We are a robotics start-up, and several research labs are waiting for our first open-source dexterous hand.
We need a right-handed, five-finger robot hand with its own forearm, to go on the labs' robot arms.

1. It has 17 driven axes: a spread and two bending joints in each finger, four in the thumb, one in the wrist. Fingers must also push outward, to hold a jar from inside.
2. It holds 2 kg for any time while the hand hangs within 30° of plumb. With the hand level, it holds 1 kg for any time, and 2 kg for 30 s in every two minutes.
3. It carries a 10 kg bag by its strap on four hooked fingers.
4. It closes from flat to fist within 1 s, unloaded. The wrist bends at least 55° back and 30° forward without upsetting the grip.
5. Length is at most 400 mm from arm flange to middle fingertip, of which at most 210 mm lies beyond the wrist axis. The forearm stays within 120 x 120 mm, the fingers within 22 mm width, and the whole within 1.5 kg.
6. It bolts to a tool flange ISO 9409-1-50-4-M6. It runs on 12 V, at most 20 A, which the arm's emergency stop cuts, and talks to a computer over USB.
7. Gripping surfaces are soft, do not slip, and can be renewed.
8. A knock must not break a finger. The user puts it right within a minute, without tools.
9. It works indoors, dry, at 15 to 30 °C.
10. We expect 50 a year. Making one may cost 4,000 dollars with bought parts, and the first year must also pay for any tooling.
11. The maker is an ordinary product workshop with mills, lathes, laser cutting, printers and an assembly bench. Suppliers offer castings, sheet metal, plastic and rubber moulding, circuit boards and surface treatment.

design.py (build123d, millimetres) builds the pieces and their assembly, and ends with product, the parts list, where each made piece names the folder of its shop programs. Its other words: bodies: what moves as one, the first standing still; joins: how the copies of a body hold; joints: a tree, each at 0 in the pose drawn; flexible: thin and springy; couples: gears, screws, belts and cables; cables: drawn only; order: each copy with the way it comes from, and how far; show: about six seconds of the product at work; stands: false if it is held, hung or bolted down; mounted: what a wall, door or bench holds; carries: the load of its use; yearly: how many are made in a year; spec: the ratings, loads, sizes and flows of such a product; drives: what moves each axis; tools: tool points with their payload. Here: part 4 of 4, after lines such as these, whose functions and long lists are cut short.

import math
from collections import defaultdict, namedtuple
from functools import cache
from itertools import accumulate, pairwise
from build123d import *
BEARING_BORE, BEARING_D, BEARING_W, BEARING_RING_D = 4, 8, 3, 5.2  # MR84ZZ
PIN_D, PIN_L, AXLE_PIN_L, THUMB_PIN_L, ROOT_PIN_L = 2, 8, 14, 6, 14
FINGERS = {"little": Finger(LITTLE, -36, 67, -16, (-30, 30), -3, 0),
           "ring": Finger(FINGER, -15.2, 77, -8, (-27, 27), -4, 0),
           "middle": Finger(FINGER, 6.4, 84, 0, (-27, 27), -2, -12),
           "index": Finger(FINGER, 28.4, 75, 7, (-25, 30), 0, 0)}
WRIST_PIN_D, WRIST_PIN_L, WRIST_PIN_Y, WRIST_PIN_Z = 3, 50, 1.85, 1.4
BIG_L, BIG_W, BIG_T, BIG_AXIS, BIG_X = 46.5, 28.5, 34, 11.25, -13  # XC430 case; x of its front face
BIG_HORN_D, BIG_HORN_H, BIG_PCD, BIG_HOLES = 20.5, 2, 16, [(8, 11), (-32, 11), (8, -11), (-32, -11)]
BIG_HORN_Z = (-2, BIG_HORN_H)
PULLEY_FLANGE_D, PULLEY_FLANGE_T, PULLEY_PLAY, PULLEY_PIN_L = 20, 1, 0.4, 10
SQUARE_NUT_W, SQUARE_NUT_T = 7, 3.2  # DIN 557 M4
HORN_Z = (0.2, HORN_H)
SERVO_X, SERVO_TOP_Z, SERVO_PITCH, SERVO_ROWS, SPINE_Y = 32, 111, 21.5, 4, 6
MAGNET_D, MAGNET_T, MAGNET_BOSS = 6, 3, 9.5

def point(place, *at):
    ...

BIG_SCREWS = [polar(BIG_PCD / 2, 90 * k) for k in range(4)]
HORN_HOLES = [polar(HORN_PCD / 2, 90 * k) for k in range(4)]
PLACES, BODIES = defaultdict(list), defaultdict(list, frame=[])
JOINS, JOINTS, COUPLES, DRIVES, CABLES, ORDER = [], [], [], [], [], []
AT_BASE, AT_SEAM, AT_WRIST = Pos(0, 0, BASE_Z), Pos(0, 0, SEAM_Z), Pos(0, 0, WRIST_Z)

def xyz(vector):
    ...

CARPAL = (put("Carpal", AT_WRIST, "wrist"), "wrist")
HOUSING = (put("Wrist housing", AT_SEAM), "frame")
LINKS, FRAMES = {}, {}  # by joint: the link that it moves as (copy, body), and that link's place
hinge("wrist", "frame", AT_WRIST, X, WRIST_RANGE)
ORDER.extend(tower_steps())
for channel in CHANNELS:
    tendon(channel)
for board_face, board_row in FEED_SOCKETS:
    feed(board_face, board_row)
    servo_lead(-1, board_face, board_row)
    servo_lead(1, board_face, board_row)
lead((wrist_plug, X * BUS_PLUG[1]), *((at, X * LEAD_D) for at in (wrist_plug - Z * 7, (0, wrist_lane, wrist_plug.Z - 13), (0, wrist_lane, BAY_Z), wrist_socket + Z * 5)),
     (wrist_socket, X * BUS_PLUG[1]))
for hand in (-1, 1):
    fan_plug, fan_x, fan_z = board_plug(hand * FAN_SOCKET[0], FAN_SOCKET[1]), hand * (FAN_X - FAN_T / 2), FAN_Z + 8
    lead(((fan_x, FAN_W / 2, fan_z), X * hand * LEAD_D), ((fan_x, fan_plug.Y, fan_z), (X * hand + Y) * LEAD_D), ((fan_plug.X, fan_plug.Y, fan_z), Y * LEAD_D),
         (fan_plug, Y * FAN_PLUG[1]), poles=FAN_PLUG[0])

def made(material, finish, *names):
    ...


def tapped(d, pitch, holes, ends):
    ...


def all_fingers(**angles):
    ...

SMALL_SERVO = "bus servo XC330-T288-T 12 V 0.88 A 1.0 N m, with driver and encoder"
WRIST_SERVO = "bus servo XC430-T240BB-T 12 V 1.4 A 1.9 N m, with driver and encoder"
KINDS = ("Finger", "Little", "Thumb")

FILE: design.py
GRASP_AT = (0, -35, 75)  # middle of a thing held in the closed hand, from the wrist axis

product = {
    "name": "Tendon-driven five-finger robot hand",
    "yearly": 50,
    "pieces": {
        **made("PLA", "#23282f plastic", "Tower", "Front cover", "Back cover", "Wrist housing", "Bearing cap", "Carpal", "Finger base link", "Thumb root link",
               "Thumb base link", *(f"{kind} {part} link" for kind in KINDS for part in ("proximal", "distal")),
               "Pulley flange", "Pulley carrier", "Bottom spool", "Ratchet", "Top spool"),
        **made("silicone", "white plastic", *(f"{kind} {part} skin" for kind in KINDS for part in ("proximal", "distal"))),
        **made("silicone", "#2c3a4a plastic", "Palm pad"),
        **made("aluminium 6061-T6", "aluminium", "Arm plate", "Spool holder"),

        **made("aluminium 6061-T6", "black anodised aluminium", "Carpal pulley", "Drive pulley"),
        **made("FR4", "green plastic", "Controller board", "Connector board"),
        **made("PTFE", "white plastic", "Idler sleeve"),
        **{name: {"bought": "PTFE tube 1.5 x 0.9, cut to length", "material": "PTFE", "finish": "white plastic", "flexible": True}
           for name in PLACES if "liner" in name.lower()},
        "Servo case": {"bought": SMALL_SERVO, "finish": "#3a3d42 plastic", "grams": 21.5},
        "Servo horn": {"bought": SMALL_SERVO, "finish": "black plastic", "grams": 1.5, "threads": tapped(2, 0.4, HORN_HOLES, HORN_Z)},
        "Wrist servo case": {"bought": WRIST_SERVO, "finish": "#3a3d42 plastic", "grams": 62, "threads": tapped(2.5, 0.45, BIG_HOLES, (-BIG_T, 5 - BIG_T))},
        "Wrist servo horn": {"bought": WRIST_SERVO, "finish": "aluminium", "grams": 3, "threads": tapped(2, 0.4, BIG_SCREWS, BIG_HORN_Z)},
        "Servo plug": {"bought": "plug JST EHR-3, 3 A", "material": "PA6", "finish": "white plastic", "grams": 0.2},
        "Fan": {"bought": "fan 25 x 25 x 7, 12 V 1 W", "material": "PBT-GF30", "finish": "black plastic", "grams": 5},
        "Warning label": {"bought": "self-adhesive polyester label 50 x 30, printed: KEEP CLEAR - LOAD MAY DROP OR FLY WHEN POWER IS CUT",
                          "finish": "#f2c200 plastic", "grams": 0.4},
        "Belt": {"bought": "timing belt 147-3GT-6 (PowerGrip GT3), glass-fibre cord", "material": "rubber CR", "finish": "black rubber", "grams": 2.2},
        "Bearing inner ring": {"bought": "ball bearing MR84ZZ 4 x 8 x 3", "material": "bearing steel 100Cr6", "finish": "steel", "grams": 0.2},
        "Bearing outer ring": {"bought": "ball bearing MR84ZZ 4 x 8 x 3", "material": "bearing steel 100Cr6", "finish": "steel", "grams": 0.4},
        "Wrist bearing inner ring": {"bought": "ball bearing MR138ZZ 8 x 13 x 4", "material": "bearing steel 100Cr6", "finish": "steel", "grams": 0.6},
        "Wrist bearing outer ring": {"bought": "ball bearing MR138ZZ 8 x 13 x 4", "material": "bearing steel 100Cr6", "finish": "steel", "grams": 1.2},
        **{name: {"bought": f"hardened dowel pin ISO 8734 {d} m6 x {length}", "material": "bearing steel 100Cr6", "finish": "steel"} for name, d, length in (
            ("Guide pin", PIN_D, PIN_L), ("Thumb guide pin", PIN_D, THUMB_PIN_L), ("Axle pin", PIN_D, AXLE_PIN_L), ("Root pin", PIN_D, ROOT_PIN_L),
            ("Wrist pin", WRIST_PIN_D, WRIST_PIN_L), ("Pulley pin", BEARING_BORE, PULLEY_PIN_L))},
        **{name: {"bought": size} for name, size in {
            "Magnet": f"MAGNET {MAGNET_D}x{MAGNET_T}", "Spool screw": "ISO4762 M2x4", "Retaining screw": "ISO4762 M2x8", "Carrier screw": "ISO4762 M2x8",
            "Wrist servo screw": "ISO4762 M2.5x10", "Holder screw": "ISO4762 M3x14", "Housing screw": "ISO4762 M4x12", "Tensioner screw": "ISO4762 M4x14",
            "Plate screw": "ISO10642 M4x16", "Servo screw": "ISO4762 M2x25", "Fan screw": "TAPPING 2.2x16", "Board screw": "TAPPING 2.2x6.5",
            "M2 nut": "ISO4032 M2", "M3 nut": "ISO4032 M3", "M4 nut": "ISO4032 M4", "Washer": "ISO7089 M4"}.items()},
        "Cap screw": {"bought": "countersunk screw for plastics 2 x 6", "material": "steel", "finish": "zinc steel",
                      "threads": [{"male": True, "d": 2, "pitch": -0.8, "from": [0, 0, -1], "to": [0, 0, -6]}]},
        "Servo spacer": {"bought": "hexagon spacer M2 x 12, tapped through", "material": "brass C360", "finish": "brass",
                         "threads": tapped(2, 0.4, [(0, 0)], (0, 2 * SPINE_Y))},
        "Square nut": {"bought": "square nut DIN 557 M4", "material": "steel", "finish": "zinc steel", "threads": tapped(4, 0.7, [(0, 0)], (0, SQUARE_NUT_T))}},
    "bodies": dict(BODIES),
    "joins": JOINS,
    "joints": JOINTS,
    "couples": COUPLES,
    "drives": DRIVES,
    "cables": CABLES,
    "order": ORDER,
    "tools": [{"on": "Palm pad-1", "at": xyz(point(AT_WRIST, *GRASP_AT)), "payload_kg": 2}],
    # 10 kg hang on four hooked fingers
    "carries": [{"on": [LINKS[f"{name} knuckle"][0] for name in FINGERS], "newtons": 100, "way": [0, 0, 1]}],
    "show": [{"move": {"little spread": -26, "ring spread": -14, "middle spread": 5, "index spread": 20, "thumb root": 10, "wrist": -30}, "seconds": 1},
             {"move": {**all_fingers(spread=0), "thumb root": 0, "wrist": 0}, "seconds": 0.7},
             {"move": {"thumb root": -45, "thumb spread": 25, "thumb knuckle": 10, "thumb tip": 10, "index knuckle": 41, "index tip": 32}, "seconds": 1.1},
             {"move": {"thumb root": -25, "thumb spread": 35, "thumb knuckle": -10, "thumb tip": -10, "index knuckle": 0, "index tip": 0}, "seconds": 0.7},
             {"move": {**all_fingers(knuckle=70, tip=80), "wrist": 25}, "seconds": 1.3},
             {"move": {**all_fingers(knuckle=0, tip=0), "thumb root": 0, "thumb spread": 0, "thumb knuckle": 0, "thumb tip": 0, "wrist": 0}, "seconds": 1.2}],
    "stands": False,
    "mounted": ["Arm plate-1"],
    "spec": {"grams": 1200, "volts": 12, "watts": 188, "mates": [["Arm plate-1", "PCD 50"]]},
}
